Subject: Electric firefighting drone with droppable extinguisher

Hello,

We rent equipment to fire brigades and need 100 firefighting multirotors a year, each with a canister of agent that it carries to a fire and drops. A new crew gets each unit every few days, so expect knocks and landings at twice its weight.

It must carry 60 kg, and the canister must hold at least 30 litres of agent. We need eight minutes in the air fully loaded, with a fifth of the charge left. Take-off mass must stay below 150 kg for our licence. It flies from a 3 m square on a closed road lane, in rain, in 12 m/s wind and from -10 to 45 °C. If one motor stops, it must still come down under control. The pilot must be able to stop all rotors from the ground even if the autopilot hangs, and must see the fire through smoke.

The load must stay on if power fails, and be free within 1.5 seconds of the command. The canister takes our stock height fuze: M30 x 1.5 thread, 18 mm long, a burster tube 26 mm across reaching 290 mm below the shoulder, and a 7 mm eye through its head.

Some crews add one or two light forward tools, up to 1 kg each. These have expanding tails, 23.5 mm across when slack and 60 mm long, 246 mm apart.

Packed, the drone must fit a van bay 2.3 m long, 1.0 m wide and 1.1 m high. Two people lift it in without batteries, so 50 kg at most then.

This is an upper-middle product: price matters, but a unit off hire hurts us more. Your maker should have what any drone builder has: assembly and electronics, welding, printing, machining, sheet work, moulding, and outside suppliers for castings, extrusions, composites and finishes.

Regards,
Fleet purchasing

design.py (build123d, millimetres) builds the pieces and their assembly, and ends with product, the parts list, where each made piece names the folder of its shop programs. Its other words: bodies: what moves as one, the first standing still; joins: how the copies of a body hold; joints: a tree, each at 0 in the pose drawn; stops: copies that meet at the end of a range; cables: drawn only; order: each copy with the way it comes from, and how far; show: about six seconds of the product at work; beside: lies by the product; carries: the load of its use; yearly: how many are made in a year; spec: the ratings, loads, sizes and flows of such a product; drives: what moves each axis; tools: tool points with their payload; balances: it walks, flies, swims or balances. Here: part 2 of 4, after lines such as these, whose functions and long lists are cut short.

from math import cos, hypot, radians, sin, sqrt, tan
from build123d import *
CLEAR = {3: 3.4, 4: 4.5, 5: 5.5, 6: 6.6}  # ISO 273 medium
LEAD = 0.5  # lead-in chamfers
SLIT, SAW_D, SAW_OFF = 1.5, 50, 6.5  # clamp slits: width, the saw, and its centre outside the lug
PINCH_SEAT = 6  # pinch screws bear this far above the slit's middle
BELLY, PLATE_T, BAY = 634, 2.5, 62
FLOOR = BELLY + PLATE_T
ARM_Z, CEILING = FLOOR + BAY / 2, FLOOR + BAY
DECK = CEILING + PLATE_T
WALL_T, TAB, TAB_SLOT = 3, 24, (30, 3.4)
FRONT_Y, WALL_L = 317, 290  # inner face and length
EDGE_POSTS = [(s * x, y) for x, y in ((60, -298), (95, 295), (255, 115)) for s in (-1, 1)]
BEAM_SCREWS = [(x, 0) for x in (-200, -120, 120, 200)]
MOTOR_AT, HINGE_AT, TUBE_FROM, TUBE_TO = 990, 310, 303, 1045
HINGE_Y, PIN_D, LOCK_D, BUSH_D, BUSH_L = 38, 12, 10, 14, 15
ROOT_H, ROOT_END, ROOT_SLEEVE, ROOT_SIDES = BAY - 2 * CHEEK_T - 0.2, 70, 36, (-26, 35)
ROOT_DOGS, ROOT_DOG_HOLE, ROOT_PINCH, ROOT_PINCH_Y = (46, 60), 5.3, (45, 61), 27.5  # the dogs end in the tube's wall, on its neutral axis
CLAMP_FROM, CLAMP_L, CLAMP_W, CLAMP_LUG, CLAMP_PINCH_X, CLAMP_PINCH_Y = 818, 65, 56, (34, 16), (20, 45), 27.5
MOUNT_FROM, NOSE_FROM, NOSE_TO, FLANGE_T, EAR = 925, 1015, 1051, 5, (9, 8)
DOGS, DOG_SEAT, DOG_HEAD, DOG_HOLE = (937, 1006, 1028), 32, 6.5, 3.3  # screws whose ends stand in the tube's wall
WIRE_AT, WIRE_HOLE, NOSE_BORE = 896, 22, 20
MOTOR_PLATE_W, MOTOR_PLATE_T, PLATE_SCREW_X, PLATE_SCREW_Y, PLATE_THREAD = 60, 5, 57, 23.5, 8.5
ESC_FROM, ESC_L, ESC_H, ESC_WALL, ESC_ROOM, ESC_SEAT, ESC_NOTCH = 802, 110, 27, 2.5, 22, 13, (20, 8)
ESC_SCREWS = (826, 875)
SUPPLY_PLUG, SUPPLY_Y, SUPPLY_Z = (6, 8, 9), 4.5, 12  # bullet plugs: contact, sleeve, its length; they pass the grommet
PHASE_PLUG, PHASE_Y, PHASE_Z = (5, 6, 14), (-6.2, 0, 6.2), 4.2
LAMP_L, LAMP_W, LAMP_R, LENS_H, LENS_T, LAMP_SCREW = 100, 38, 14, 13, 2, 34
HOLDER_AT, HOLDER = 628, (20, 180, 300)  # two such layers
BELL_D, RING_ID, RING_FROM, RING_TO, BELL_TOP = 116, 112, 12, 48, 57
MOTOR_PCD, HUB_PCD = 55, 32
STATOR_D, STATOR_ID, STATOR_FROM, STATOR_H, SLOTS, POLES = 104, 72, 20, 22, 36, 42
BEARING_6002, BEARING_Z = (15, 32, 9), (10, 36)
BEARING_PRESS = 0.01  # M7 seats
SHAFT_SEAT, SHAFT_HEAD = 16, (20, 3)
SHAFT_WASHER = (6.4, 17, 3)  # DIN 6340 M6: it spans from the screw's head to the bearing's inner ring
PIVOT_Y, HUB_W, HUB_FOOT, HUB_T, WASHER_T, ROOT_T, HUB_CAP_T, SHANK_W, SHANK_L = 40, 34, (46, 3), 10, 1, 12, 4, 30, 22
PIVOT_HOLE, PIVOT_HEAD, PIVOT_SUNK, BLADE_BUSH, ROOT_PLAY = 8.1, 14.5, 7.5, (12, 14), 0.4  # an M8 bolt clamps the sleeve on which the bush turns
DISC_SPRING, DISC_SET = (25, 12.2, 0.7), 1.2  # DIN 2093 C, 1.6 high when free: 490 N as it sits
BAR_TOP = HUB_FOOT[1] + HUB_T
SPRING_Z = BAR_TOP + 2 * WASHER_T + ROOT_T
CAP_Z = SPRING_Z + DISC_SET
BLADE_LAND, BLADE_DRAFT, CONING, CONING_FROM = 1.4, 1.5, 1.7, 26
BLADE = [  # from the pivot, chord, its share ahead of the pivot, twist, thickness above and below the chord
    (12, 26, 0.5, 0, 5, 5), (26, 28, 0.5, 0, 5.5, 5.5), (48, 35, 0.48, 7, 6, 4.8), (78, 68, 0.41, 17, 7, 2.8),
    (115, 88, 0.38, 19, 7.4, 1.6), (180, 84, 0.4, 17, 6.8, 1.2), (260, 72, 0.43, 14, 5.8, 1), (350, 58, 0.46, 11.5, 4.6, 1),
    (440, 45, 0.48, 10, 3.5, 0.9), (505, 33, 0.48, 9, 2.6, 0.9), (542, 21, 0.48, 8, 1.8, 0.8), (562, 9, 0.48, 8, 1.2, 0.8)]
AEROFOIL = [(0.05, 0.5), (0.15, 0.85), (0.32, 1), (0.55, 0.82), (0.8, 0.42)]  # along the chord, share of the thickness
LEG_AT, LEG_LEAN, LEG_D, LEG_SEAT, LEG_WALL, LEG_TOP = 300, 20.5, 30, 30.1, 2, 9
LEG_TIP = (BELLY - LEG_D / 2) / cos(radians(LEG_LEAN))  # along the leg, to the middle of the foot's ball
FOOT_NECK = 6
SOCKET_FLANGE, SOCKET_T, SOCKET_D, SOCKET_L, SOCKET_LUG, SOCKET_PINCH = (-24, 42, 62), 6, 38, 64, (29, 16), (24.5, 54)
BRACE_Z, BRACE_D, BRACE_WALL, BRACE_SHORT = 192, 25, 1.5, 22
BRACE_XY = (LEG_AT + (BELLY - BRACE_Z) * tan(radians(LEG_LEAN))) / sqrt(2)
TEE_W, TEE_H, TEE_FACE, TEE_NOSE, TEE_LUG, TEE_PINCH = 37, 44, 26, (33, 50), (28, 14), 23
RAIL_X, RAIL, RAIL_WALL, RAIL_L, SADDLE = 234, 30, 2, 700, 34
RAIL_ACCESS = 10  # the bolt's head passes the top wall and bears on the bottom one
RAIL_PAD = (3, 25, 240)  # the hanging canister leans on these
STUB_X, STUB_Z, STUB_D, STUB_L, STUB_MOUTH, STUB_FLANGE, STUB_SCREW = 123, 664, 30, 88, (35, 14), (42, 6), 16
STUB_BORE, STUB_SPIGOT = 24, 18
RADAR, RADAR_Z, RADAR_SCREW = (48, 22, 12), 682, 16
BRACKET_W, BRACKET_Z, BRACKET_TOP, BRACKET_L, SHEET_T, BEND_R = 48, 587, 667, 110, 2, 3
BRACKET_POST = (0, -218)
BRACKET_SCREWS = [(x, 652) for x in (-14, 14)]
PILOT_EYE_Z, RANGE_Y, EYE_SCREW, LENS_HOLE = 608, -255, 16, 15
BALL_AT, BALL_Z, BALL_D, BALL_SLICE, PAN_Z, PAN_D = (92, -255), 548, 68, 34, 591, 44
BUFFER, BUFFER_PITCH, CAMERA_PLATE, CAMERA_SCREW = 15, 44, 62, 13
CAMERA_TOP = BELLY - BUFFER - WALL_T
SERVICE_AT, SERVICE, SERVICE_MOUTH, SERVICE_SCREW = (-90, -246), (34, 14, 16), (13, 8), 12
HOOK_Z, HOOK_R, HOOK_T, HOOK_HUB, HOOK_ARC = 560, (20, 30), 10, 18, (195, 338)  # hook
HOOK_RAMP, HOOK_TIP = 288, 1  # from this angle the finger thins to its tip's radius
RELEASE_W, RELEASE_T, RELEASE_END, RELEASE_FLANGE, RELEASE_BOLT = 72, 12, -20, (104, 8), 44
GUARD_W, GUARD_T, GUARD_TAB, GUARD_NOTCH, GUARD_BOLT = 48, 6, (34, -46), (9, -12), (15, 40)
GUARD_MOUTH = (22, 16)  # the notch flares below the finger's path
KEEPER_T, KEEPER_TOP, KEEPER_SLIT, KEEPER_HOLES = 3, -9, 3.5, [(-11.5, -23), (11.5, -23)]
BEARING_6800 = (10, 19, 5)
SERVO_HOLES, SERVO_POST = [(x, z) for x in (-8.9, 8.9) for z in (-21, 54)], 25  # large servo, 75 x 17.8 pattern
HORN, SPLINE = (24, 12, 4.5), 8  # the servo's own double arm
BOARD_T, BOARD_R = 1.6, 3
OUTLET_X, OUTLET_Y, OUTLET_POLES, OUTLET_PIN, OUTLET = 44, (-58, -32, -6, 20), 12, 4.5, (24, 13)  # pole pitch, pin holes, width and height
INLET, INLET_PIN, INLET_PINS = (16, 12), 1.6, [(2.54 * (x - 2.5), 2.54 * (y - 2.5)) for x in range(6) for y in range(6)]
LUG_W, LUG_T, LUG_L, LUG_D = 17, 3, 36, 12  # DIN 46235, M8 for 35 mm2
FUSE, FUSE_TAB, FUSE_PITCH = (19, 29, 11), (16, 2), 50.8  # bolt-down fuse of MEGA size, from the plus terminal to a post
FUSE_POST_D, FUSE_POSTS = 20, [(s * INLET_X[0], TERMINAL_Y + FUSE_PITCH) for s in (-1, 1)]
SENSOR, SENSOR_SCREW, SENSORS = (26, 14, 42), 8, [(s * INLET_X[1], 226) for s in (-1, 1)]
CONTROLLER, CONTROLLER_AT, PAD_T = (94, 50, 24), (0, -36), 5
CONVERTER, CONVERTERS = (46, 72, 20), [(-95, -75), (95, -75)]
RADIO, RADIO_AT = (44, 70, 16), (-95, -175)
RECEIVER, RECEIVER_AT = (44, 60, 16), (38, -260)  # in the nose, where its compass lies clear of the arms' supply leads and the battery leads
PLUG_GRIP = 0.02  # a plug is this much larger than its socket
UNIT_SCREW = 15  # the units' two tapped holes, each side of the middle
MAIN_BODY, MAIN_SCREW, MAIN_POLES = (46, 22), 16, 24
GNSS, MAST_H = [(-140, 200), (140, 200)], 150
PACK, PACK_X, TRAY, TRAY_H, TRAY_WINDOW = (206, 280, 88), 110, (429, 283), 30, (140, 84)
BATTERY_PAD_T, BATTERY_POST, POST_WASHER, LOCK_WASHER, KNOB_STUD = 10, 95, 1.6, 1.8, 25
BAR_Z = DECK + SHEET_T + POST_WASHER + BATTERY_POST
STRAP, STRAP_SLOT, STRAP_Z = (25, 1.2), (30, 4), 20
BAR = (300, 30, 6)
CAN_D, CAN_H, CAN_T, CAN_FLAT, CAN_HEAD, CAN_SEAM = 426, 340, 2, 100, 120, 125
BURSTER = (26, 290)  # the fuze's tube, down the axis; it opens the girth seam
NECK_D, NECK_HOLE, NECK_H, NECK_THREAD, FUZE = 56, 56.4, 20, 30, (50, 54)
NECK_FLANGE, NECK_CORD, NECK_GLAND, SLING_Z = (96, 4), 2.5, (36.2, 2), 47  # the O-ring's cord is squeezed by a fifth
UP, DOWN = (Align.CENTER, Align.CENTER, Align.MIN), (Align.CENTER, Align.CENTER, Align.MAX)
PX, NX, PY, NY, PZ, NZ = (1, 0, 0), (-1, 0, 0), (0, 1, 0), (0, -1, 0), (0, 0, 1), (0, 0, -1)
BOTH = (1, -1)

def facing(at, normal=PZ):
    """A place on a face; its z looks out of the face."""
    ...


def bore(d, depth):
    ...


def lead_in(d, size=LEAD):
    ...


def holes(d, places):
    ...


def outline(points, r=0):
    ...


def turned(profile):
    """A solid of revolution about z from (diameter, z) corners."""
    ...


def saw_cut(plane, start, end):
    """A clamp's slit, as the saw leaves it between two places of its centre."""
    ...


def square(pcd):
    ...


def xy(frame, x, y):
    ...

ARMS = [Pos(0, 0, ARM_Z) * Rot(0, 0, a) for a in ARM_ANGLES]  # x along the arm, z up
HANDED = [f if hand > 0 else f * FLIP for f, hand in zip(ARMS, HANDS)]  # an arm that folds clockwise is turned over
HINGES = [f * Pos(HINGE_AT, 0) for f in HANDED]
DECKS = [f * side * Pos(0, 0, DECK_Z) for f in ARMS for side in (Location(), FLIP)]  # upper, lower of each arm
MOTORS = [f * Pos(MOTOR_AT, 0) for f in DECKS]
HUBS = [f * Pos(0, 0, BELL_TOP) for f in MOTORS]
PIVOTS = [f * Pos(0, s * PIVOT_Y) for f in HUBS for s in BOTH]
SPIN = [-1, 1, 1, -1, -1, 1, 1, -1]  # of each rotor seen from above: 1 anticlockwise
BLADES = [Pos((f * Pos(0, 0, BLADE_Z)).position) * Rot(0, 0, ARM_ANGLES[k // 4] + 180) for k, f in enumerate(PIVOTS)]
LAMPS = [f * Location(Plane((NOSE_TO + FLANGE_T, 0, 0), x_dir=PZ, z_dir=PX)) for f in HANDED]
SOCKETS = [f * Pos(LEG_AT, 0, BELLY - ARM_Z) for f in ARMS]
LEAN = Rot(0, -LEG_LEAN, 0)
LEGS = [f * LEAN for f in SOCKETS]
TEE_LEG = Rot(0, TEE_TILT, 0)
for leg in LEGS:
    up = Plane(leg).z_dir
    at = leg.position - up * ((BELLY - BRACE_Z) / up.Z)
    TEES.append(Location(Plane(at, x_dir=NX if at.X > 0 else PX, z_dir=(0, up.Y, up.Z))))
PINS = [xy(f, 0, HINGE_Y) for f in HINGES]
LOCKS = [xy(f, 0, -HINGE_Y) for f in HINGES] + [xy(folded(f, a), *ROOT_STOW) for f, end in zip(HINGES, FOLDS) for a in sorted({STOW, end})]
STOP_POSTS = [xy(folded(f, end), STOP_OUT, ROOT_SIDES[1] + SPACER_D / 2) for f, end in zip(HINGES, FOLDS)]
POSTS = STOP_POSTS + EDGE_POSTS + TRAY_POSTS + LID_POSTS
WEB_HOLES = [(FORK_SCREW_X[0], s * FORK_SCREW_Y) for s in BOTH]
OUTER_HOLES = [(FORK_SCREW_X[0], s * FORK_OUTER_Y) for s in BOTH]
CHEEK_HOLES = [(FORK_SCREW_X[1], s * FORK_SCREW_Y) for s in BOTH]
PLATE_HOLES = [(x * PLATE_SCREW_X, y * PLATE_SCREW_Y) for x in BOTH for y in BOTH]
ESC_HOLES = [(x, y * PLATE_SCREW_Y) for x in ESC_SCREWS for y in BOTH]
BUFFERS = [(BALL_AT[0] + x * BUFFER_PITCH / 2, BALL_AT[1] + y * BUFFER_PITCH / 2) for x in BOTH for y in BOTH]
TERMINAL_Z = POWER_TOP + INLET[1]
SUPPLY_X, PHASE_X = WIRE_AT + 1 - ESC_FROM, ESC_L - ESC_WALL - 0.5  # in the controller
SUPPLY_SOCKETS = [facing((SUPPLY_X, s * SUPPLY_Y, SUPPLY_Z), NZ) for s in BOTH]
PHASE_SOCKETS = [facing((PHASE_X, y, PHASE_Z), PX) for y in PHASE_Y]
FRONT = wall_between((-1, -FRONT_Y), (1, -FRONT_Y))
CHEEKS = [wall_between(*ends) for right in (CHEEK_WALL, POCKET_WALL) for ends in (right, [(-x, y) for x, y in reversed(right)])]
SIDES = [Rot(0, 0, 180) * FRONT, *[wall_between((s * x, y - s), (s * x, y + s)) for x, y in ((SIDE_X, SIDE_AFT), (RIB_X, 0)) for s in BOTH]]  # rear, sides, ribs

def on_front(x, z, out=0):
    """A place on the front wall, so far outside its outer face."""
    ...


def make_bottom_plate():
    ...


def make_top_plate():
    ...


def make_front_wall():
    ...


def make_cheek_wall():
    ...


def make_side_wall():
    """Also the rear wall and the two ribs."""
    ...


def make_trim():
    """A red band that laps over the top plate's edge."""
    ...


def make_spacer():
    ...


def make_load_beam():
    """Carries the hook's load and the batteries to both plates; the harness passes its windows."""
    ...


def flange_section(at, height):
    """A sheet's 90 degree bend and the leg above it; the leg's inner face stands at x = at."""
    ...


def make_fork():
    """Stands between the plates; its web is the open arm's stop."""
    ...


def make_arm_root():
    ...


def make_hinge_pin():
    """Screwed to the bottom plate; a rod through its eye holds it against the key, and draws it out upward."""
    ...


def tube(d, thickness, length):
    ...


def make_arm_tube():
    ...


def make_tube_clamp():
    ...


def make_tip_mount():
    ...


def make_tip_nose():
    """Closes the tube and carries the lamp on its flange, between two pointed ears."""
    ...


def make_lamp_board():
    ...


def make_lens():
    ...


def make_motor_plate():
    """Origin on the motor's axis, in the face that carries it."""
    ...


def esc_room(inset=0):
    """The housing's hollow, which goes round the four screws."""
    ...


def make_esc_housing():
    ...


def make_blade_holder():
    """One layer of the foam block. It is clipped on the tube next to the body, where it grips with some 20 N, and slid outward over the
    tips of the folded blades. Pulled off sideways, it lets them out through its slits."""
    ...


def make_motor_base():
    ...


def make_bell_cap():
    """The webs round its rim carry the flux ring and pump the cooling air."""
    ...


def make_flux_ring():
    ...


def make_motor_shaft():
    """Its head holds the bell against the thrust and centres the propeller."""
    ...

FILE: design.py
SLEEVE = (19, 15.2, BEARING_Z[1] - BEARING_Z[0] - BEARING_6002[2])


def make_bearing_sleeve():
    return tube(SLEEVE[0], (SLEEVE[0] - SLEEVE[1]) / 2, SLEEVE[2])


def make_stator_stack():
    with BuildPart() as stack:
        with BuildSketch(Plane.XY.offset(STATOR_FROM)):
            Circle(STATOR_D / 2)
            Circle(STATOR_ID / 2, mode=Mode.SUBTRACT)
            with PolarLocations(0, SLOTS, 180 / SLOTS):
                Polygon((40, -1.7), (50.5, -2.6), (50.5, -0.9), (53, -0.9), (53, 0.9), (50.5, 0.9), (50.5, 2.6), (40, 1.7), align=None, mode=Mode.SUBTRACT)
        extrude(amount=STATOR_H)
        with Locations(facing((0, 0, STATOR_FROM), NZ)):
            lead_in(STATOR_ID)
    return stack.part


WINDING_FROM = 14


def make_stator_winding():
    """A coil round each tooth, and the ring of their connections."""
    with BuildPart() as coil:
        with BuildSketch(Plane.YZ.offset(41)):
            with Locations((0, STATOR_FROM + STATOR_H / 2)):
                RectangleRounded(6.8, STATOR_H + 9, 3)
                Rectangle(3.8, STATOR_H, mode=Mode.SUBTRACT)
        extrude(amount=9)
    with BuildPart() as winding:
        with PolarLocations(0, SLOTS):
            add(coil.part)
        add(turned([(86, WINDING_FROM), (94, WINDING_FROM), (94, WINDING_FROM + 2.5), (86, WINDING_FROM + 2.5)]))
    return winding.part


def make_magnet_ring():
    with BuildPart() as ring:
        with BuildSketch(Plane.XY.offset(STATOR_FROM)):
            Circle(RING_ID / 2 - 0.03)
            Circle(STATOR_D / 2 + 0.7, mode=Mode.SUBTRACT)
            with PolarLocations(STATOR_D / 2 + 1.2, POLES):
                Rectangle(4, 1.2, mode=Mode.SUBTRACT)
        extrude(amount=STATOR_H)
    return ring.part


# ---------------------------------------------------------------- propeller
HUB_BLOCK = 2 * PIVOT_Y - SHANK_W - 0.1  # the folded blades' shanks stop on this block


def make_prop_hub():
    """A blade pulls with 5 kN on its sleeve, which the bolt clamps between hub and cap at full torque. The disc spring alone sets the friction."""
    with BuildPart() as hub:
        Cylinder(HUB_FOOT[0] / 2, HUB_FOOT[1], align=UP)
        with BuildSketch(Plane.XY.offset(HUB_FOOT[1])):
            SlotCenterToCenter(2 * PIVOT_Y, HUB_W, rotation=90)
        extrude(amount=HUB_T)
        with BuildSketch(Plane.XY.offset(BAR_TOP)):
            RectangleRounded(HUB_W, HUB_BLOCK, 2)
            holes(SHANK_W + 2 * ROOT_PLAY, [(0, s * PIVOT_Y) for s in BOTH])
        extrude(amount=CAP_Z - BAR_TOP)
        with Locations(facing((0, 0, 0), NZ)):
            bore(SHAFT_HEAD[0], CAP_Z)
            lead_in(SHAFT_HEAD[0])
        with Locations(*[(*p, CAP_Z) for p in square(HUB_PCD)]):
            bore(CLEAR[5], CAP_Z)
        with Locations(*[facing((0, s * PIVOT_Y, 0), NZ) for s in BOTH]):
            bore(PIVOT_HEAD, PIVOT_SUNK)
            bore(PIVOT_HOLE, BAR_TOP)
    return hub.part


PIVOT_SLEEVE_D, PIVOT_SLEEVE_L = BLADE_BUSH[0] - 0.04, CAP_Z - BAR_TOP
PIVOT_SLEEVE_SHAPE = [(PIVOT_SLEEVE_D - 0.6, 0), (PIVOT_SLEEVE_D, 0.3), (PIVOT_SLEEVE_D, PIVOT_SLEEVE_L - 0.3), (PIVOT_SLEEVE_D - 0.6, PIVOT_SLEEVE_L)]


def make_pivot_sleeve():
    """As long as the hub's block is high."""
    return turned([(PIVOT_HOLE, 0), *PIVOT_SLEEVE_SHAPE, (PIVOT_HOLE, PIVOT_SLEEVE_L)])


def make_hub_cap():
    with BuildPart() as cap:
        with BuildSketch():
            SlotCenterToCenter(2 * PIVOT_Y, HUB_W, rotation=90)
            holes(CLEAR[5], square(HUB_PCD))
            holes(PIVOT_HOLE, [(0, s * PIVOT_Y) for s in BOTH])
            holes(14, [(0, 0)])
        extrude(amount=HUB_CAP_T)
    return cap.part


def chord_point(row, along, lift=0):
    """A point of a blade's section, as (y, z): along runs from the leading edge, 0, to the trailing edge, 1."""
    x, chord, ahead, twist = row[:4]
    y = (ahead - along) * chord * cos(radians(twist))
    return y, y * tan(radians(twist)) + max(x - CONING_FROM, 0) * tan(radians(CONING)) + lift


def make_blade_ccw():
    """Carbon-epoxy skins on a foam core; the shank is solid laminate."""
    with BuildPart() as part:
        for row in BLADE:
            with BuildSketch(Plane.YZ.offset(row[0])):
                with BuildLine():
                    sides = [Spline(*[chord_point(row, a, s * (BLADE_LAND / 2 + f * (t - BLADE_LAND / 2))) for a, f in [(0, 0), *AEROFOIL, (1, 0)]])
                             for s, t in zip(BOTH, row[4:])]
                    for end in (0, 1):
                        Line(sides[0] @ end, sides[1] @ end)
                make_face()
        loft()
        with BuildSketch():
            Circle(SHANK_W / 2)
            Rectangle(SHANK_L, SHANK_W, align=(Align.MIN, Align.CENTER))
        extrude(amount=ROOT_T / 2, both=True, taper=BLADE_DRAFT)
        with Locations((0, 0, ROOT_T / 2)):
            bore(BLADE_BUSH[1], ROOT_T)
    return part.part


def make_blade_cw():
    with BuildPart() as part:
        add(make_blade_ccw())
        mirror(about=Plane.XZ, mode=Mode.REPLACE)
    return part.part


# ---------------------------------------------------------------- landing gear
SOCKET_SAW = [(SOCKET_LUG[0] + SAW_OFF, z) for z in (-47, -SOCKET_L - SAW_D)]
SOCKET_HOLES = [(x + HINGE_AT - LEG_AT, y) for x, y in WEB_HOLES + CHEEK_HOLES]


def pinch_hole(frame, x, z, width, d):
    """A screw across a slit: clear in the near lug, tapped in the far one."""
    with Locations(frame * facing((x, width / 2, z), PY)):
        bore(CLEAR[d], width / 2)
        bore(d, width)


def make_leg_socket():
    """Origin where the leg's axis meets the bottom plate."""
    inner, outer, width = SOCKET_FLANGE
    drop = (outer - inner) * sin(radians(LEG_LEAN))
    knee = (inner + drop * sin(radians(LEG_LEAN)), -SOCKET_T - drop * cos(radians(LEG_LEAN)))
    shoulder = outer * sin(radians(LEG_LEAN)) + SOCKET_T * cos(radians(LEG_LEAN))
    with BuildPart() as socket:
        with BuildSketch():
            with Locations(((inner + outer) / 2, 0)):
                RectangleRounded(outer - inner, width, 5)
            holes(CLEAR[5], SOCKET_HOLES)
        extrude(amount=-SOCKET_T)
        with BuildSketch(Plane.XZ):
            Polygon((inner, -SOCKET_T), knee, (outer, -SOCKET_T), align=None)
        extrude(amount=SOCKET_D / 2 + 0.5, both=True)
        with BuildSketch(Plane(LEAN).offset(-shoulder)):
            Circle(SOCKET_D / 2)
            Rectangle(*SOCKET_LUG, align=(Align.MIN, Align.CENTER))
            fillet([v for v in vertices() if 0 < v.X < SOCKET_D / 2], 5.2)
        extrude(amount=shoulder - SOCKET_L)
        with Locations(LEAN * facing((0, 0, -SOCKET_L), NZ)):
            bore(LEG_SEAT, SOCKET_L - LEG_TOP)
            lead_in(LEG_SEAT)
        pinch_hole(LEAN, SOCKET_PINCH[0], -SOCKET_PINCH[1], SOCKET_LUG[1], 5)
        saw_cut(Plane(LEAN * Location(Plane.XZ)), *SOCKET_SAW)
    return socket.part


LEG_L = round(LEG_TIP - FOOT_NECK - LEG_TOP)
BRACE_L = 2 * (BRACE_XY - BRACE_SHORT)


def make_leg_tube():
    return tube(LEG_D, LEG_WALL, LEG_L)


def make_brace_tube():
    with BuildPart() as part:
        with BuildSketch(Plane.YZ):
            Circle(BRACE_D / 2)
            Circle(BRACE_D / 2 - BRACE_WALL, mode=Mode.SUBTRACT)
        extrude(amount=BRACE_L / 2, both=True)
        with Locations(*[(s * RAIL_X, 0, BRACE_D / 2) for s in BOTH]):
            bore(CLEAR[5], BRACE_D)
    return part.part


TEE_SAW = [(-TEE_LUG[0] - SAW_OFF, s * (TEE_H / 2 + SAW_D)) for s in BOTH]


def make_leg_clamp():
    """Origin where the axes of leg and brace cross."""
    with BuildPart() as clamp:
        with BuildSketch(Plane(TEE_LEG)):
            Circle(TEE_W / 2)
            Rectangle(2 * TEE_FACE, TEE_W, align=(Align.MIN, Align.CENTER))
            Rectangle(*TEE_LUG, align=(Align.MAX, Align.CENTER))
            fillet([v for v in vertices() if -TEE_W / 2 < v.X < -5], 4.2)
        extrude(amount=TEE_H, both=True)
        with Locations((TEE_FACE, 0)):
            Box(100, TEE_W, TEE_H, align=(Align.MAX, Align.CENTER, Align.CENTER), mode=Mode.INTERSECT)
        with Locations(facing((TEE_NOSE[1], 0, 0), PX)):
            Cylinder(TEE_NOSE[0] / 2, TEE_NOSE[1] - TEE_FACE, align=DOWN)
            bore(BRACE_D + 0.1, TEE_NOSE[1] - BRACE_SHORT)
            lead_in(BRACE_D + 0.1)
        with Locations(TEE_LEG * Pos(0, 0, TEE_H)):
            bore(LEG_SEAT, 2 * TEE_H)
        pinch_hole(TEE_LEG, -TEE_PINCH, 0, TEE_LUG[1], 4)
        saw_cut(Plane(TEE_LEG * Location(Plane.XZ)), *TEE_SAW)
    return clamp.part


def make_rail_saddle():
    with BuildPart() as saddle:
        with BuildSketch(Plane.YZ):
            Rectangle(SADDLE, SADDLE)
            fillet(vertices().group_by(Axis.Y)[0], 11)
        extrude(amount=RAIL / 2, both=True)
        with Locations(*[facing((s * RAIL / 2, 0, 0), (s, 0, 0)) for s in BOTH]):
            bore(BRACE_D + 0.1, RAIL)
            lead_in(BRACE_D + 0.1)
        with Locations((0, 0, SADDLE / 2)):
            bore(CLEAR[5], SADDLE)
    return saddle.part


def make_rail():
    with BuildPart() as rail:
        with BuildSketch(Plane.XZ):
            Rectangle(RAIL, RAIL)
            Rectangle(RAIL - 2 * RAIL_WALL, RAIL - 2 * RAIL_WALL, mode=Mode.SUBTRACT)
        extrude(amount=RAIL_L / 2, both=True)
        with Locations(*[(0, s * BRACE_XY, RAIL / 2) for s in BOTH]):
            bore(RAIL_ACCESS, RAIL_WALL)
            bore(CLEAR[5], RAIL)
    return rail.part


# ---------------------------------------------------------------- front fittings
STUB_FLANGE_SHAPE = [(STUB_FLANGE[0], 0), (STUB_FLANGE[0], STUB_FLANGE[1] - 1), (STUB_FLANGE[0] - 2, STUB_FLANGE[1]), (STUB_BORE - 0.1, STUB_FLANGE[1]),
                     (STUB_BORE - 0.1, STUB_FLANGE[1] + STUB_SPIGOT - LEAD), (STUB_BORE - 1.1, STUB_FLANGE[1] + STUB_SPIGOT)]
STUB_SHAPE = [(STUB_D, 0), (STUB_D, STUB_L - STUB_MOUTH[1] - 3), (STUB_MOUTH[0], STUB_L - STUB_MOUTH[1]), (STUB_MOUTH[0], STUB_L - 1), (STUB_MOUTH[0] - 2, STUB_L)]
STUB_FLANGE_BORE = 16


def make_stub_flange():
    with BuildPart() as flange:
        add(turned([(STUB_FLANGE_BORE, 0), *STUB_FLANGE_SHAPE, (STUB_FLANGE_BORE, STUB_FLANGE_SHAPE[-1][1])]))
        with Locations(*[(s * STUB_SCREW, 0, STUB_FLANGE[1]) for s in BOTH]):
            bore(4, STUB_FLANGE[1])
    return flange.part


def make_stub():
    """A mounting tube for a forward load, such as a lance or a window breaker."""
    return turned([(STUB_BORE, 0), *STUB_SHAPE, (STUB_BORE, STUB_L)])


BRACKET = Location(Plane((0, -FRONT_Y - WALL_T, BRACKET_Z), x_dir=NY))  # x to the front, the upright's inner face at 0
BRACKET_FLOOR = [(-y - FRONT_Y - WALL_T, d) for y, d in ((RANGE_Y, LENS_HOLE), *[(RANGE_Y + s * EYE_SCREW, CLEAR[3]) for s in BOTH], (BRACKET_POST[1], CLEAR[4]))]


def make_sensor_bracket():
    with BuildPart() as bracket:
        with BuildSketch(Plane.XZ):
            add(flange_section(0, BRACKET_TOP - BRACKET_Z))
            with Locations((-BEND_R, 0)):
                Rectangle(BRACKET_L - BEND_R, SHEET_T, align=(Align.MAX, Align.MIN))
        extrude(amount=BRACKET_W / 2, both=True)
        with BuildSketch():
            for x, d in BRACKET_FLOOR:
                with Locations((x, 0)):
                    Circle(d / 2)
        extrude(amount=SHEET_T, mode=Mode.SUBTRACT)
        with BuildSketch(Plane.YZ):
            for y, z, d in BRACKET_FACE:
                with Locations((y, z)):
                    Circle(d / 2)
        extrude(amount=SHEET_T, mode=Mode.SUBTRACT)
    return bracket.part


BRACKET_FACE = [(0, PILOT_EYE_Z - BRACKET_Z, LENS_HOLE), *[(s * EYE_SCREW, PILOT_EYE_Z - BRACKET_Z, CLEAR[3]) for s in BOTH], *[(x, z - BRACKET_Z, CLEAR[4]) for x, z in BRACKET_SCREWS]]


def make_camera_plate():
    with BuildPart() as plate:
        with BuildSketch():
            RectangleRounded(CAMERA_PLATE, CAMERA_PLATE, 9)
            holes(CLEAR[4], [(x - BALL_AT[0], y - BALL_AT[1]) for x, y in BUFFERS])
            holes(CLEAR[3], [(0, s * CAMERA_SCREW) for s in BOTH])
            holes(10, [(0, 0)])
        extrude(amount=WALL_T)
    return plate.part


# ---------------------------------------------------------------- release; origin on the hook's axis, y up
GUARD_HOLES = [(s * GUARD_BOLT[0], GUARD_BOLT[1]) for s in BOTH]
GUARD_SEAT = BEARING_6800[1] - BEARING_PRESS


def make_release_body():
    top, w, (span, thick) = BELLY - HOOK_Z, RELEASE_W / 2, RELEASE_FLANGE
    room = HOOK_R[1] + 1.5
    with BuildPart() as body:
        with BuildSketch():
            half = [(w, RELEASE_END), (w, top - thick), (span / 2, top - thick), (span / 2, top)]
            add(outline(half + [(-x, y) for x, y in half[::-1]]))
            fillet([v for v in vertices() if abs(abs(v.X) - w) < 0.1 and v.Y > 0], 3.2)
            Circle(room, mode=Mode.SUBTRACT)
            Rectangle(2 * room, 40, align=(Align.CENTER, Align.MAX), mode=Mode.SUBTRACT)
            with Locations((0, top - 17)):
                SlotOverall(48, 14, mode=Mode.SUBTRACT)
            holes(5.1, GUARD_HOLES)
        extrude(amount=RELEASE_T / 2, both=True)
        with Locations(*[facing((s * RELEASE_BOLT, top, 0), PY) for s in BOTH]):
            bore(CLEAR[6], thick)
    return body.part


def funnel(width):
    """The sling's way up into a guard: a slot of this width over a flared mouth."""
    (mouth, rise), end, top = GUARD_MOUTH, GUARD_TAB[1], GUARD_NOTCH[1]
    with BuildSketch() as way_in:
        with Locations((0, top - 30)):
            SlotOverall(60, width, rotation=90)
        Polygon((-mouth / 2, end), (mouth / 2, end), (width / 2, end + rise), (-width / 2, end + rise), align=None)
    return way_in.sketch


def guard(top, bolt, threads):
    """The load's sling lies in the notch, and the hook closes it from below. The inner face is z = 0."""
    tab, end = GUARD_TAB
    with BuildPart() as part:
        with BuildSketch():
            half = [(tab / 2, end), (tab / 2, RELEASE_END - 8), (GUARD_W / 2, RELEASE_END), (GUARD_W / 2, top)]
            add(outline(half + [(-x, y) for x, y in half[::-1]], 4))
            add(funnel(GUARD_NOTCH[0]), mode=Mode.SUBTRACT)
            holes(bolt, GUARD_HOLES)
            holes(16, [(0, 0)])
            holes(*threads)
        extrude(amount=GUARD_T)
        with Locations(facing((0, 0, 0), NZ)):
            bore(GUARD_SEAT, BEARING_6800[2])
            lead_in(GUARD_SEAT, 0.3)
    return part.part


def make_sling_keeper():
    """Its rubber lips grip the 5 mm sling and hold it up while the hook shuts; the falling load pulls it out."""
    tab, end = GUARD_TAB
    with BuildPart() as keeper:
        with BuildSketch():
            with Locations((0, end)):
                RectangleRounded(tab, KEEPER_TOP - end, 4, align=(Align.CENTER, Align.MIN))
            add(funnel(KEEPER_SLIT), mode=Mode.SUBTRACT)
            holes(CLEAR[3], KEEPER_HOLES)
        extrude(amount=KEEPER_T)
    return keeper.part


def make_front_guard():
    return guard(GUARD_BOLT[1] + 8, 5.1, (3, KEEPER_HOLES))


def make_rear_guard():
    return guard(SERVO_HOLES[1][1] + 7, 5, (4, SERVO_HOLES))


def polar(r, angle):
    return Vector(r * cos(radians(angle)), r * sin(radians(angle)))


def make_hook():
    """Under the load the finger is concentric with the shaft, so it stays shut without power. Its tip is a ramp that scoops the sling up."""
    inner, outer = HOOK_R
    start, end = HOOK_ARC
    with BuildPart() as hook:
        with BuildSketch():
            with BuildLine():
                back = CenterArc((0, 0), outer, start, end - start)
                seat = CenterArc((0, 0), inner, start, HOOK_RAMP - start)
                ramp = ThreePointArc(seat @ 1, polar((inner + outer) / 2 - HOOK_TIP - 0.5, (HOOK_RAMP + end) / 2), polar(outer - 2 * HOOK_TIP, end))
                TangentArc(back @ 1, ramp @ 1, tangent=back % 1)
                TangentArc(back @ 0, seat @ 0, tangent=-(back % 0))
            make_face()
            Circle(HOOK_HUB / 2)
            Rectangle((inner + outer) / 2, outer - inner - 1, rotation=start, align=(Align.MIN, Align.CENTER))
            fillet([v for v in vertices() if v.X < -3 and (hypot(v.X, v.Y) < HOOK_HUB / 2 + 0.1 or abs(hypot(v.X, v.Y) - inner) < 0.01 and v.Y < -7)], 2.2)
        extrude(amount=HOOK_T / 2, both=True)
        Cylinder(6.4, RELEASE_T - 0.1)
        with Locations(*[facing((0, 0, s * (RELEASE_T - 0.1) / 2), (0, 0, s)) for s in BOTH]):
            bore(BEARING_6800[0], RELEASE_T)
            lead_in(BEARING_6800[0], 0.3)
        with Locations(facing((0, HOOK_HUB / 2, 0), PY)):
            bore(3, HOOK_HUB)
    return hook.part


HOOK_SHAFT_D, HORN_SLOT = BEARING_6800[0] - 0.02, (HORN[1] + 0.2, 5)
HOOK_SHAFT_SHAPE = [(HORN[0] - 1, -23.5), (HORN[0], -23), (HORN[0], -12.5), (12.6, -12.5), (12.6, -11), (HOOK_SHAFT_D, -11), (HOOK_SHAFT_D, 10.5), (HOOK_SHAFT_D - 1, 11)]


def make_hook_shaft():
    """The servo's arm lies in the slot of its head."""
    with BuildPart() as shaft:
        add(turned([(0, HOOK_SHAFT_SHAPE[0][1]), *HOOK_SHAFT_SHAPE, (0, HOOK_SHAFT_SHAPE[-1][1])]))
        with Locations((0, 0, HOOK_SHAFT_SHAPE[0][1])):
            Box(HORN_SLOT[0], 2 * HORN[0], HORN_SLOT[1], align=UP, mode=Mode.SUBTRACT)
        with Locations(facing((0, 10, 0), PY)):
            bore(3, 20)
    return shaft.part


# ---------------------------------------------------------------- canister; 34 litres of agent leave a tenth of it to air, and aren't drawn
def shell(hole, height):
    """A part of the canister, from its flat end at z = 0 to the girth weld."""
    with BuildPart() as part:
        with BuildSketch(Plane.XZ):
            for inset, mode in ((0, Mode.ADD), (CAN_T, Mode.SUBTRACT)):
                with Locations((CAN_FLAT / 2, CAN_HEAD)):
                    Ellipse((CAN_D - CAN_FLAT) / 2 - inset, CAN_HEAD - inset, mode=mode)
            Rectangle(CAN_D, CAN_HEAD, align=Align.MIN, mode=Mode.INTERSECT)
            Rectangle(CAN_FLAT / 2, CAN_H, align=Align.MIN, mode=Mode.SUBTRACT)
            with Locations((hole / 2, 0)):
                Rectangle((CAN_FLAT - hole) / 2, CAN_T, align=Align.MIN)
            with Locations((CAN_D / 2, CAN_HEAD)):
                Rectangle(CAN_T, height - CAN_HEAD, align=(Align.MAX, Align.MIN))
        revolve(axis=Axis.Z)
    return part.part


def make_lower_shell():
    return shell(0, CAN_SEAM)


def make_upper_shell():
    return shell(NECK_HOLE, CAN_H - CAN_SEAM)


NECK_FOOT, GLAND_Z = -CAN_T - NECK_FLANGE[1], NECK_H - NECK_GLAND[1]
NECK_SHAPE = [(NECK_FLANGE[0] - 1, NECK_FOOT), (NECK_FLANGE[0], NECK_FOOT + LEAD), (NECK_FLANGE[0], -CAN_T), (NECK_D, -CAN_T), (NECK_D, NECK_H - 2), (NECK_D - 4, NECK_H)]
NECK_MOUTH = [(NECK_GLAND[0], NECK_H), (NECK_GLAND[0], GLAND_Z), (NECK_THREAD, GLAND_Z)]


def make_neck():
    """Tapped M30 x 1.5 for the fuze; the canister hangs on its flange, inside the shell."""
    return turned([(NECK_THREAD, NECK_FOOT), *NECK_SHAPE, *NECK_MOUTH])


# ---------------------------------------------------------------- standard parts
CAP_HEAD = {3: (5.5, 2.5), 4: (7, 3), 5: (8.5, 4), 6: (10, 5), 8: (13, 6)}  # ISO 4762: head, key
BUTTON_HEAD = {3: (5.7, 1.65, 2), 4: (7.6, 2.2, 2.5), 5: (9.5, 2.75, 3), 8: (14, 4.4, 5)}  # ISO 7380: head, height, key


def screw(head, d, length, key):
    """A socket screw from its head's (diameter, z) corners."""
    top = head[-1][1]
    with BuildPart() as part:
        add(turned([(0, -length), (0.77 * d, -length), (d, 0.12 * d - length), *head, (0, top)]))
        with BuildSketch(Plane.XY.offset(top)):
            RegularPolygon(key / 2, 6, major_radius=False)
        extrude(amount=-0.45 * key, mode=Mode.SUBTRACT)
    return part.part


def make_cap_screw(d, length):
    head, key = CAP_HEAD[d]
    return screw([(d, 0), (head, 0), (head, 0.9 * d), (0.9 * head, d)], d, length, key)


def make_button_screw(d, length):
    head, high, key = BUTTON_HEAD[d]
    return screw([(d, 0), (head, 0), (head, 0.15 * high), (0.85 * head, 0.55 * high), (0.45 * head, high)], d, length, key)


def make_countersunk_screw():
    return screw([(5, -3.1), (11.2, 0)], 5, 16, 3)


def make_disc_spring():
    outside, inside, thick = DISC_SPRING
    return turned([(outside, 0), (outside, thick), (inside, DISC_SET), (inside, DISC_SET - thick)])


def make_spring_pin():
    with BuildPart() as pin:
        add(turned([(1.8, 0), (2.6, 0), (3.04, 0.5), (3.04, 15.5), (2.6, 16), (1.8, 16)]))
        Box(0.3, 2, 16, align=(Align.CENTER, Align.MIN, Align.MIN), mode=Mode.SUBTRACT)
    return pin.part


def make_o_ring(inside, cord):
    with BuildPart() as ring:
        Torus((inside + cord) / 2, cord / 2)
    return ring.part


def make_nut(d, flats, height, collar=0):
    with BuildPart() as nut:
        with BuildSketch():
            RegularPolygon(flats / 2, 6, major_radius=False)
        extrude(amount=height)
        if collar:
            Cylinder(0.46 * flats, height + collar, align=UP)
        with Locations((0, 0, height + collar)):
            bore(d, height + collar)
    return nut.part


def make_ring(inside, outside, height, edge=0):
    with BuildPart() as ring:
        add(tube(outside, (outside - inside) / 2, height))
        if edge:
            chamfer(ring.edges().filter_by(GeomType.CIRCLE), edge)
    return ring.part


def make_standoff(d, flats, length, stud=0, thread=0):
    with BuildPart() as post:
        with BuildSketch():
            RegularPolygon(flats / 2, 6, major_radius=False, rotation=30)
        extrude(amount=length)
        if stud:
            Cylinder(d / 2, stud, align=DOWN)
        with Locations((0, 0, length)):
            bore(d, thread or (2.5 * d if stud else length))
    return post.part


def make_lock_pin():
    """Spindle and balls of the bought pin aren't drawn"""
    return turned([(0, -78), (7, -78), (9.95, -76.5), (9.95, 0), (14, 0), (14, 3.5), (20, 3.5), (22, 5), (22, 16), (19, 17.5), (8, 17.5), (8, 21), (0, 21)])


def make_foot():
    with BuildPart() as foot:
        Sphere(LEG_D / 2)
        Cylinder(LEG_D / 2, LEG_TIP - LEG_TOP - LEG_L, align=UP)
        Cylinder(LEG_D / 2 - LEG_WALL + 0.3, 30, align=UP)
        with Locations((0, 0, LEG_TIP - LEG_TOP - LEG_L)):
            add(tube(LEG_D + 1, LEG_WALL + 0.2, 30), mode=Mode.SUBTRACT)
        with Locations((0, 0, 30)):
            bore(16, 26)
    return foot.part


def make_rail_plug():
    """Its barbed ribs are drawn as the tube squeezes them."""
    inside = RAIL - 2 * RAIL_WALL
    with BuildPart() as plug:
        Box(RAIL, RAIL, 3, align=UP)
        chamfer(plug.faces().sort_by(Axis.Z)[-1].edges(), 1)
        Box(inside - 1.6, inside - 1.6, 13, align=DOWN)
        with Locations(*[(0, 0, -z) for z in (3, 7, 11)]):
            Box(inside + 0.08, inside + 0.08, 1, align=DOWN)
        Box(RAIL - 8, RAIL - 8, 13, align=DOWN, mode=Mode.SUBTRACT)
    return plug.part


def make_grommet(d, panel, barb):
    return turned([(d - 4, -1.5), (d + 3, -1.5), (d + 3, 0), (d, 0), (d, panel), (d + 1.2, panel), (d - 1, panel + barb), (d - 4, panel + barb)])


def make_buffer():
    return turned([(0, 6.5), (4, 6.5), (4, 0), (BUFFER, 0), (BUFFER, 1.5), (BUFFER - 2, BUFFER / 2), (BUFFER, BUFFER - 1.5), (BUFFER, BUFFER), (4, BUFFER), (4, BUFFER - 6.5), (0, BUFFER - 6.5)])


def make_star_knob():
    with BuildPart() as knob:
        with BuildSketch(Plane.XY.offset(10)):
            Circle(20)
            with PolarLocations(23, 7):
                Circle(6, mode=Mode.SUBTRACT)
        extrude(amount=12)
        Cylinder(8, 10, align=UP)
        Cylinder(3, KNOB_STUD, align=DOWN)
    return knob.part


def make_battery_strap():
    """Its ends are looped round the tray's slots; it passes over the pack and the bar. Origin on the deck."""
    (width, thick), rim_y, top, slot = STRAP, TRAY[1] / 2 + SHEET_T, BAR_Z - DECK, STRAP_Z + STRAP_SLOT[1] / 2
    half = [(rim_y, 0), (rim_y, TRAY_H), (PACK[1] / 2, top - 4), (PACK[1] / 2 - 4, top), (BAR[1] / 2, top + BAR[2])]
    inside = outline(half + [(-y, z) for y, z in half[::-1]])
    with BuildPart() as strap:
        with BuildSketch(Plane.YZ):
            add(offset(inside, thick, kind=Kind.INTERSECTION, mode=Mode.PRIVATE))
            add(inside, mode=Mode.SUBTRACT)
            Rectangle(2 * TRAY[1], 2 * (slot - thick), mode=Mode.SUBTRACT)
            with Locations(*[(s * (rim_y - SHEET_T / 2), slot - thick / 2) for s in BOTH]):
                Rectangle(SHEET_T, thick)
        extrude(amount=width / 2, both=True)
        with Locations((0, 45, top + BAR[2] - 1)):  # cam buckle
            Box(width + 8, 40, 9, align=UP)
    return strap.part


def make_rail_pad():
    with BuildPart() as pad:
        Box(RAIL_PAD[0], RAIL_PAD[2], RAIL_PAD[1])
    return pad.part


# ---------------------------------------------------------------- bought units
def case(size, threads=(), r=3):
    """A unit's housing, standing on z = 0, with M3 threads in its underside."""
    with BuildPart() as part:
        with BuildSketch():
            RectangleRounded(*size[:2], r)
        extrude(amount=size[2])
        chamfer(part.faces().sort_by(Axis.Z)[-1].edges(), r / 3)
        if threads:
            with Locations(*[facing((*p, 0), NZ) for p in threads]):
                bore(3, 7)
    return part.part


UNIT_THREADS = [(0, s * UNIT_SCREW) for s in BOTH]
EYE_THREADS = [(s * EYE_SCREW, 0) for s in BOTH]


def make_converter():
    with BuildPart() as unit:
        add(case(CONVERTER, UNIT_THREADS))
        with Locations((0, 0, CONVERTER[2])):
            with GridLocations(6, 0, 6, 1):
                Box(3, CONVERTER[1], 4, align=DOWN, mode=Mode.SUBTRACT)
    return unit.part


def make_flight_controller():
    with BuildPart() as unit:
        add(case((*CONTROLLER[:2], CONTROLLER[2] - 8)))
        add(case((40, 40, CONTROLLER[2])))
        with Locations((0, 0, CONTROLLER[2] - 8)):  # its sockets
            with GridLocations(68, 13, 2, 3):
                Box(16, 5, 5, align=DOWN, mode=Mode.SUBTRACT)
    return unit.part


def make_radio():
    return case(RADIO, UNIT_THREADS)


def make_receiver():
    return case(RECEIVER, UNIT_THREADS)


def make_service_socket():
    with BuildPart() as socket:
        add(case(SERVICE, [(s * SERVICE_SCREW, 0) for s in BOTH]))
        with BuildSketch():
            RectangleRounded(*SERVICE_MOUTH, 2)
        extrude(amount=-PLATE_T - 1.5)
    return socket.part


def make_fuse():
    """Origin under the first tab's hole."""
    with BuildPart() as fuse:
        with BuildSketch():
            with Locations((0, FUSE_PITCH / 2)):
                RectangleRounded(FUSE_TAB[0], FUSE_PITCH + FUSE_TAB[0], 2)
            holes(8.6, [(0, 0), (0, FUSE_PITCH)])
        extrude(amount=FUSE_TAB[1])
        with Locations((0, FUSE_PITCH / 2, FUSE_TAB[1] / 2)):
            Box(*FUSE)
    return fuse.part


FUSE_POST_H = TERMINAL_Z - FLOOR


def make_fuse_post():
    return turned([(0, 11), (5, 11), (5, 0), (FUSE_POST_D, 0), (FUSE_POST_D, FUSE_POST_H), (8, FUSE_POST_H), (8, FUSE_POST_H - 11), (0, FUSE_POST_H - 11)])


LUG_AXIS = LUG_T - LUG_D / 2  # the barrel hangs below the palm


def make_cable_lug():
    with BuildPart() as lug:
        with BuildSketch():
            Circle(LUG_W / 2)
            Rectangle(LUG_W, 14, align=(Align.CENTER, Align.MIN))
            holes(8.4, [(0, 0)])
        extrude(amount=LUG_T)
        with Locations(facing((0, LUG_L, LUG_AXIS), PY)):
            Cylinder(LUG_D / 2 - 0.1, LUG_L - 11, align=DOWN)
    return lug.part


def make_current_sensor():
    """The pack's minus lead passes its eye."""
    with BuildPart() as sensor:
        add(case(SENSOR, [(s * SENSOR_SCREW, 0) for s in BOTH]))
        with Locations(facing((0, SENSOR[1] / 2, FUSE_POST_H + LUG_AXIS), PY)):
            bore(18, SENSOR[1])
    return sensor.part


def make_radar():
    return case(RADAR, [(s * RADAR_SCREW, 0) for s in BOTH], 4)


def make_eye(size):
    """A camera or rangefinder, whose lens looks down through its bracket."""
    with BuildPart() as unit:
        add(case(size, EYE_THREADS))
        add(turned([(0, -3), (9, -3), (11, -5), (14, -5), (14, 0), (0, 0)]))
    return unit.part

def make_esc_board():
    """Potted into its housing, transistors against the finned wall."""
    with BuildPart() as unit:
        with BuildSketch(Plane.XY.offset(ESC_ROOM)):
            add(esc_room(0.4))
        extrude(amount=-5)
        with Locations(*[facing((ESC_SCREWS[0] - ESC_FROM + 10, y, ESC_ROOM - 10.5), NX) for y in (-19.5, -6.5, 6.5, 19.5)]):  # capacitors
            Cylinder(6.2, 28, align=DOWN)
        with Locations((PHASE_X, 0, 1)):
            Box(7, 21, ESC_ROOM - 5, align=(Align.MAX, Align.CENTER, Align.MIN))
        with Locations((SUPPLY_X + 1, 0, SUPPLY_Z)):
            Box(12, 21, ESC_ROOM - SUPPLY_Z - 4, align=UP)
        for sockets, (contact, *_) in ((SUPPLY_SOCKETS, SUPPLY_PLUG), (PHASE_SOCKETS, PHASE_PLUG)):
            with Locations(*sockets):
                bore(contact, contact + 1.5)
    return unit.part


def make_bullet(contact, sleeve, length):
    """A single-pole plug; its sleeve stands on the socket's face."""
    return turned([(0, -contact - 1), (contact - 1, -contact - 1), (contact + PLUG_GRIP, -contact), (contact + PLUG_GRIP, 0), (sleeve, 0), (sleeve, length), (0, length)])


def make_outlet():
    with BuildPart() as socket:
        with Locations((-4, 0)):
            Box(24, *OUTLET, align=(Align.MIN, Align.CENTER, Align.MIN))
        with BuildSketch(Plane.YZ.offset(20)):
            add(plug_key(0))
        extrude(amount=-11, mode=Mode.SUBTRACT)
    return socket.part


def plug_key(grip):
    half, low, high = OUTLET[0] / 2 - 1.5, 1.5 - grip / 2, OUTLET[1] - 1.5 + grip / 2
    return outline([(-half, low), (half - 3, low), (half, 4), (half, OUTLET[1] - 4), (half - 3, high), (-half, high)])


def make_arm_plug():
    with BuildPart() as plug:
        with Locations((20, 0, 0.5)):
            Box(24, OUTLET[0] - 1, OUTLET[1] - 1, align=(Align.MIN, Align.CENTER, Align.MIN))
        with BuildSketch(Plane.YZ.offset(20)):
            add(plug_key(PLUG_GRIP))
        extrude(amount=-10.5)
    return plug.part


def make_inlet():
    with BuildPart() as terminal:
        Box(INLET[0], *INLET, align=UP)
        with Locations((0, 0, INLET[1])):
            bore(8, INLET[1] - 0.5)
    return terminal.part


def make_main_socket():
    with BuildPart() as socket:
        add(case((MAIN_BODY[0] + 6, 2 * MAIN_SCREW + 10, 10), [(0, s * MAIN_SCREW) for s in BOTH]))
        with BuildSketch():
            RectangleRounded(*MAIN_BODY, 3)
        extrude(amount=-6)
        with BuildSketch(Plane.XY.offset(10)):
            Trapezoid(MAIN_BODY[0] - 2, MAIN_BODY[1] - 4, 80)
        extrude(amount=-10, mode=Mode.SUBTRACT)
    return socket.part


def make_main_plug():
    with BuildPart() as plug:
        with Locations((0, -4, 10)):
            add(case((MAIN_BODY[0] + 2, 34, 26), r=5))
        with BuildSketch(Plane.XY.offset(10)):
            Trapezoid(MAIN_BODY[0] - 2 + PLUG_GRIP, MAIN_BODY[1] - 4 + PLUG_GRIP, 80)
        extrude(amount=-9.5)
    return plug.part


def make_battery():
    with BuildPart() as pack:
        add(case(PACK, r=12))
        with BuildSketch(Plane.XY.offset(PACK[2])):  # finger wells
            with Locations((0, 95), (0, -95)):
                SlotOverall(110, 26)
        extrude(amount=-14, mode=Mode.SUBTRACT)
        with BuildSketch(Plane.XY.offset(PACK[2] - 22)):  # the lid's seam
            Rectangle(PACK[0] + 2, PACK[1] + 2)
            RectangleRounded(PACK[0] - 2, PACK[1] - 2, 11, mode=Mode.SUBTRACT)
        extrude(amount=1.5, mode=Mode.SUBTRACT)
    return pack.part


def panel_part(thread, length, head):
    """Stands on a panel at z = 0; its threaded neck goes through."""
    return turned([(0, -length), (thread, -length), (thread, 0), *head, (0, head[-1][1])])


def make_coax_socket():
    return panel_part(6, 9, [(10, 0), (10, 2.5), (6.3, 2.5), (6.3, 5), (8.5, 5), (8.5, 12)])


def make_aerial():
    return panel_part(6, 9, [(13, 0), (13, 16), (9, 20), (8, 58), (6, 60)])


def make_gnss_antenna():
    return panel_part(6, 9, [(28, 0), (28, 8), (26, 54), (20, 59)])


def make_gnss_mast():
    """The antenna's lead runs down its bore."""
    return turned([(3.5, -9), (6, -9), (6, 0), (20, 0), (20, 4), (12, 10), (12, MAST_H), (6, MAST_H), (6, MAST_H - 11), (3.5, MAST_H - 11)])


def make_load_socket():
    return panel_part(12, 13, [(20, 0), (20, 4), (17, 4), (17, 12), (21, 12), (21, 26), (17, 28)])


def make_arming_switch():
    return panel_part(12, 16, [(18, 0), (18, 2), (15, 3), (10, 3), (10, 5)])


def make_gimbal_base():
    with BuildPart() as base:
        high = CAMERA_TOP - PAN_Z
        add(turned([(12.1, 0), (PAN_D, 0), (PAN_D, 12), (PAN_D - 8, 15), (PAN_D - 8, high), (0, high), (0, 12), (12.1, 12)]))
        with Locations(*[(0, s * CAMERA_SCREW, high) for s in BOTH]):
            bore(3, 7)
    return base.part


def make_gimbal_yoke():
    """Origin in the ball's middle."""
    with BuildPart() as slice_room:
        Sphere(BALL_D / 2 + 0.4, rotation=(0, 90, 0))
        Box(BALL_SLICE + 0.2, 80, 80, mode=Mode.INTERSECT)
    with BuildPart() as yoke:
        Sphere(BALL_D / 2, rotation=(0, 90, 0))
        with Locations((0, 0, PAN_Z - BALL_Z - 0.1)):
            Cylinder(PAN_D / 2, 22, align=DOWN)
            Cylinder(6, 11, align=UP)
        add(slice_room.part, mode=Mode.SUBTRACT)
        Cylinder(6.05, BALL_SLICE + 14, rotation=(0, 90, 0), mode=Mode.SUBTRACT)
    return yoke.part


def make_gimbal_ball():
    with BuildPart() as ball:
        Sphere(BALL_D / 2, rotation=(0, 90, 0))
        Box(BALL_SLICE, 80, 80, mode=Mode.INTERSECT)
        Cylinder(6, BALL_SLICE + 12, rotation=(0, 90, 0))
        for z, d in ((6, 18), (-13, 11)):  # zoom lens, thermal lens
            with Locations(facing((0, -BALL_D / 2, z), NY)):
                bore(d, 7)
    return ball.part


def make_servo_case():
    with BuildPart() as servo:
        with Locations((-16.5, 0, -41)):
            add(case((66, 30, 56), r=1.5))
        with BuildSketch():
            with Locations((-16.5, 0)):
                RectangleRounded(83, 30, 2.5)
            holes(CLEAR[4], [(-z, x) for x, z in SERVO_HOLES])
        extrude(amount=4)
        Cylinder(9, 17, align=UP)
        with Locations((0, 0, 17)):
            bore(SPLINE + 0.1, 10)
    return servo.part


def make_servo_output():
    with BuildPart() as output:
        with Locations((0, 0, 7.1)):
            Cylinder(SPLINE / 2, 12, align=UP)
        with BuildSketch(Plane.XY.offset(17.3)):
            SlotOverall(*HORN[:2])
        extrude(amount=HORN[2])
    return output.part


def make_fuze():
    d, high = FUZE
    with BuildPart() as fuze:
        add(turned([(0, -BURSTER[1]), (BURSTER[0] - 4, -BURSTER[1]), (BURSTER[0], 2 - BURSTER[1]), (BURSTER[0], -18), (NECK_THREAD, -18),
                    (NECK_THREAD, 0), (d - 6, 0), (d - 6, 4), (d, 6), (d, high - 3), (d - 6, high), (0, high)]))
        with Locations((d / 2 + 1, 0, 32)):  # a handle, with its window
            Box(16, 30, 40)
        with Locations((d / 2 - 3, 0, 30)):
            Box(7, d, 22, mode=Mode.SUBTRACT)
        with Locations(facing((d / 2 + 20, 0, 9), PX)):
            Cylinder(7, 24, align=DOWN)
        with Locations(facing((d, 0, SLING_Z), PX)):  # eye for the sling
            bore(7, 2 * d)
    return fuze.part


# ---------------------------------------------------------------- assembly
def under(p, below=0):
    return facing((*p, BELLY - below), NZ)


def at(p, z):
    return Pos(*p, z)


def copies(part, places):
    return [place * part for place in places]


EYE = on_front(0, PILOT_EYE_Z) * Rot(0, 180, 0)
RANGEFINDER = Pos(0, RANGE_Y, BRACKET_Z + SHEET_T) * Rot(0, 0, 90)
BRACKET_DROP = BELLY - BRACKET_Z - SHEET_T
NECK = Pos(0, 0, CAN_H)

if __name__ == "__main__":
    blades = {1: make_blade_ccw(), -1: make_blade_cw()}
    m5x12, m5x16, m3x8, m4x8 = make_button_screw(5, 12), make_cap_screw(5, 16), make_cap_screw(3, 8), make_button_screw(4, 8)
    assembly = Compound(children=[
        Pos(0, 0, BELLY) * make_bottom_plate(),  # Bottom plate
        Pos(0, 0, CEILING) * make_top_plate(),  # Top plate
        FRONT * make_front_wall(),  # Front wall
        *copies(make_cheek_wall(), CHEEKS),  # Cheek wall
        *copies(make_side_wall(), SIDES),  # Side wall
        *copies(make_trim(), [Pos(0, 0, CEILING) * Rot(0, 0, a) for a in (0, 180)]),  # Trim
        *copies(make_spacer(), [at(p, FLOOR) for p in POSTS]),  # Spacer
        Pos(0, 0, ARM_Z) * make_load_beam(),  # Load beam
        *copies(m5x12, [under(p) for p in POSTS + BEAM_SCREWS] + [under(xy(f, *p)) for f in HINGES for p in (*OUTER_HOLES, (0, HINGE_Y))]),  # Belly screw
        *copies(m5x12, [at(p, DECK) for p in STOP_POSTS + EDGE_POSTS] + [at(xy(f, *p), DECK) for f in HINGES for p in WEB_HOLES + OUTER_HOLES]),  # Deck screw
        *copies(make_button_screw(5, 8), [at(xy(f, *p), DECK) for f in HINGES for p in CHEEK_HOLES]),  # Cheek screw
        *copies(make_fork(), HINGES),  # Fork
        *copies(make_hinge_pin(), [at(p, FLOOR) for p in PINS]),  # Hinge pin
        *copies(make_lock_pin(), [at(p, DECK) for p in LOCKS[:4]]),  # Lock pin
        *copies(make_arm_root(), HINGES),  # Arm root
        *copies(make_ring(PIN_D, BUSH_D, BUSH_L), [f * Pos(0, HINGE_Y, s * (ROOT_H / 2 - LEAD - BUSH_L / 2) - BUSH_L / 2) for f in HINGES for s in BOTH]),  # Hinge bush
        *copies(m5x16, [f * Pos(x, ROOT_PINCH_Y, PINCH_SEAT) for f in HINGES for x in ROOT_PINCH]),  # Root screw
        *copies(make_button_screw(5, 8), [f * facing((x, ROOT_SIDES[0], 0), NY) for f in HINGES for x in ROOT_DOGS]),  # Root dog screw
        *copies(make_arm_tube(), [f * Pos(TUBE_FROM, 0) for f in HANDED]),  # Arm tube
        *copies(make_tube_clamp(), [f * Pos(CLAMP_FROM, 0) for f in HANDED]),  # Tube clamp
        *copies(make_cap_screw(4, 16), [f * Pos(CLAMP_FROM + x, CLAMP_PINCH_Y, PINCH_SEAT) for f in HANDED for x in CLAMP_PINCH_X]),  # Clamp screw
        *copies(make_tip_mount(), [f * Pos(MOUNT_FROM, 0) for f in HANDED]),  # Tip mount
        *copies(make_tip_nose(), [f * Pos(NOSE_FROM, 0) for f in HANDED]),  # Tip nose
        *copies(make_button_screw(3, 14), [f * facing((x, s * DOG_SEAT, 0), (0, s, 0)) for f in HANDED for s in BOTH for x in DOGS]),  # Dog screw
        *copies(make_lamp_board(), LAMPS),  # Lamp board
        *copies(make_lens(), LAMPS),  # Lens
        *copies(make_button_screw(3, 8), [f * Pos(s * LAMP_SCREW, 0, BOARD_T + LENS_T) for f in LAMPS for s in BOTH]),  # Lens screw
        *copies(make_blade_holder(), [f * Pos(HOLDER_AT + layer * HOLDER[0], 0) for f in ARMS for layer in (0, 1)]),  # Blade holder
        *copies(make_motor_plate(), MOTORS),  # Motor plate
        *copies(make_cap_screw(4, 12), [f * Pos(*p) for f in MOTORS for p in PLATE_HOLES]),  # Plate screw
        *copies(make_grommet(WIRE_HOLE, MOTOR_PLATE_T, 1), [f * Pos(WIRE_AT, 0, -MOTOR_PLATE_T) for f in DECKS]),  # Arm grommet
        *copies(make_esc_housing(), [f * Pos(ESC_FROM, 0) for f in DECKS]),  # ESC housing
        *copies(make_esc_board(), [f * Pos(ESC_FROM, 0) for f in DECKS]),  # ESC board
        *copies(make_bullet(*SUPPLY_PLUG), [f * Pos(ESC_FROM, 0) * socket for f in DECKS for socket in SUPPLY_SOCKETS]),  # Supply plug
        *copies(make_bullet(*PHASE_PLUG), [f * Pos(ESC_FROM, 0) * socket for f in DECKS for socket in PHASE_SOCKETS]),  # Phase plug
        *copies(make_cap_screw(4, 25), [f * Pos(*p, ESC_SEAT) for f in DECKS for p in ESC_HOLES]),  # ESC screw
        *copies(make_motor_base(), MOTORS),  # Motor base
        *copies(make_countersunk_screw(), [f * facing((*p, -MOTOR_PLATE_T), NZ) for f in MOTORS for p in square(MOTOR_PCD)]),  # Motor screw
        *copies(make_stator_stack(), MOTORS),  # Stator stack
        *copies(make_stator_winding(), MOTORS),  # Stator winding
        *copies(make_ring(20.5, *BEARING_6002[1:], 0.3), [f * Pos(0, 0, z) for f in MOTORS for z in BEARING_Z]),  # Motor bearing outer ring
        *copies(make_ring(BEARING_6002[0], 20.4, BEARING_6002[2], 0.3), [f * Pos(0, 0, z) for f in MOTORS for z in BEARING_Z]),  # Motor bearing inner ring
        *copies(make_bearing_sleeve(), [f * Pos(0, 0, BEARING_Z[0] + BEARING_6002[2]) for f in MOTORS]),  # Bearing sleeve
        *copies(make_motor_shaft(), MOTORS),  # Motor shaft
        *copies(make_ring(*SHAFT_WASHER), [f * facing((0, 0, BEARING_Z[0]), NZ) for f in MOTORS]),  # Shaft washer
        *copies(make_cap_screw(6, 12), [f * facing((0, 0, BEARING_Z[0] - SHAFT_WASHER[2]), NZ) for f in MOTORS]),  # Shaft screw
        *copies(make_bell_cap(), MOTORS),  # Bell cap
        *copies(make_flux_ring(), MOTORS),  # Flux ring
        *copies(make_magnet_ring(), MOTORS),  # Magnet ring
        *copies(make_prop_hub(), HUBS),  # Prop hub
        *copies(make_hub_cap(), [f * Pos(0, 0, CAP_Z) for f in HUBS]),  # Hub cap
        *copies(make_button_screw(5, 40), [f * Pos(*p, CAP_Z + HUB_CAP_T) for f in HUBS for p in square(HUB_PCD)]),  # Hub screw
        *copies(make_button_screw(8, 35), [f * facing((0, 0, PIVOT_SUNK), NZ) for f in PIVOTS]),  # Pivot screw
        *copies(make_nut(8, 13, 6.8, 2.4), [f * Pos(0, 0, CAP_Z + HUB_CAP_T) for f in PIVOTS]),  # Pivot nut
        *copies(make_pivot_sleeve(), [f * Pos(0, 0, BAR_TOP) for f in PIVOTS]),  # Pivot sleeve
        *copies(make_disc_spring(), [f * Pos(0, 0, SPRING_Z) for f in PIVOTS]),  # Disc spring
        *copies(make_ring(*BLADE_BUSH, ROOT_T - 2), [f * Pos(0, 0, 1 - ROOT_T / 2) for f in BLADES]),  # Blade bush
        *copies(make_ring(DISC_SPRING[1], 26, WASHER_T), [f * Pos(0, 0, z) for f in PIVOTS for z in (BAR_TOP, SPRING_Z - WASHER_T)]),  # Blade washer
        *[f * blades[1] for k, f in enumerate(BLADES) if SPIN[k // 2] > 0],  # Blade CCW
        *[f * blades[-1] for k, f in enumerate(BLADES) if SPIN[k // 2] < 0],  # Blade CW
        *copies(make_leg_socket(), SOCKETS),  # Leg socket
        *copies(make_cap_screw(5, 20), [f * facing((*p, -SOCKET_T), NZ) for f in SOCKETS for p in SOCKET_HOLES[:2]]),  # Socket screw long
        *copies(make_cap_screw(5, 14), [f * facing((*p, -SOCKET_T), NZ) for f in SOCKETS for p in SOCKET_HOLES[2:]]),  # Socket screw short
        *copies(m5x16, [f * facing((SOCKET_PINCH[0], SOCKET_LUG[1] / 2, -SOCKET_PINCH[1]), PY) for f in LEGS]),  # Socket pinch screw
        *copies(make_leg_tube(), [f * Pos(0, 0, -LEG_TOP - LEG_L) for f in LEGS]),  # Leg tube
        *copies(make_foot(), [f * Pos(0, 0, -LEG_TIP) for f in LEGS]),  # Foot
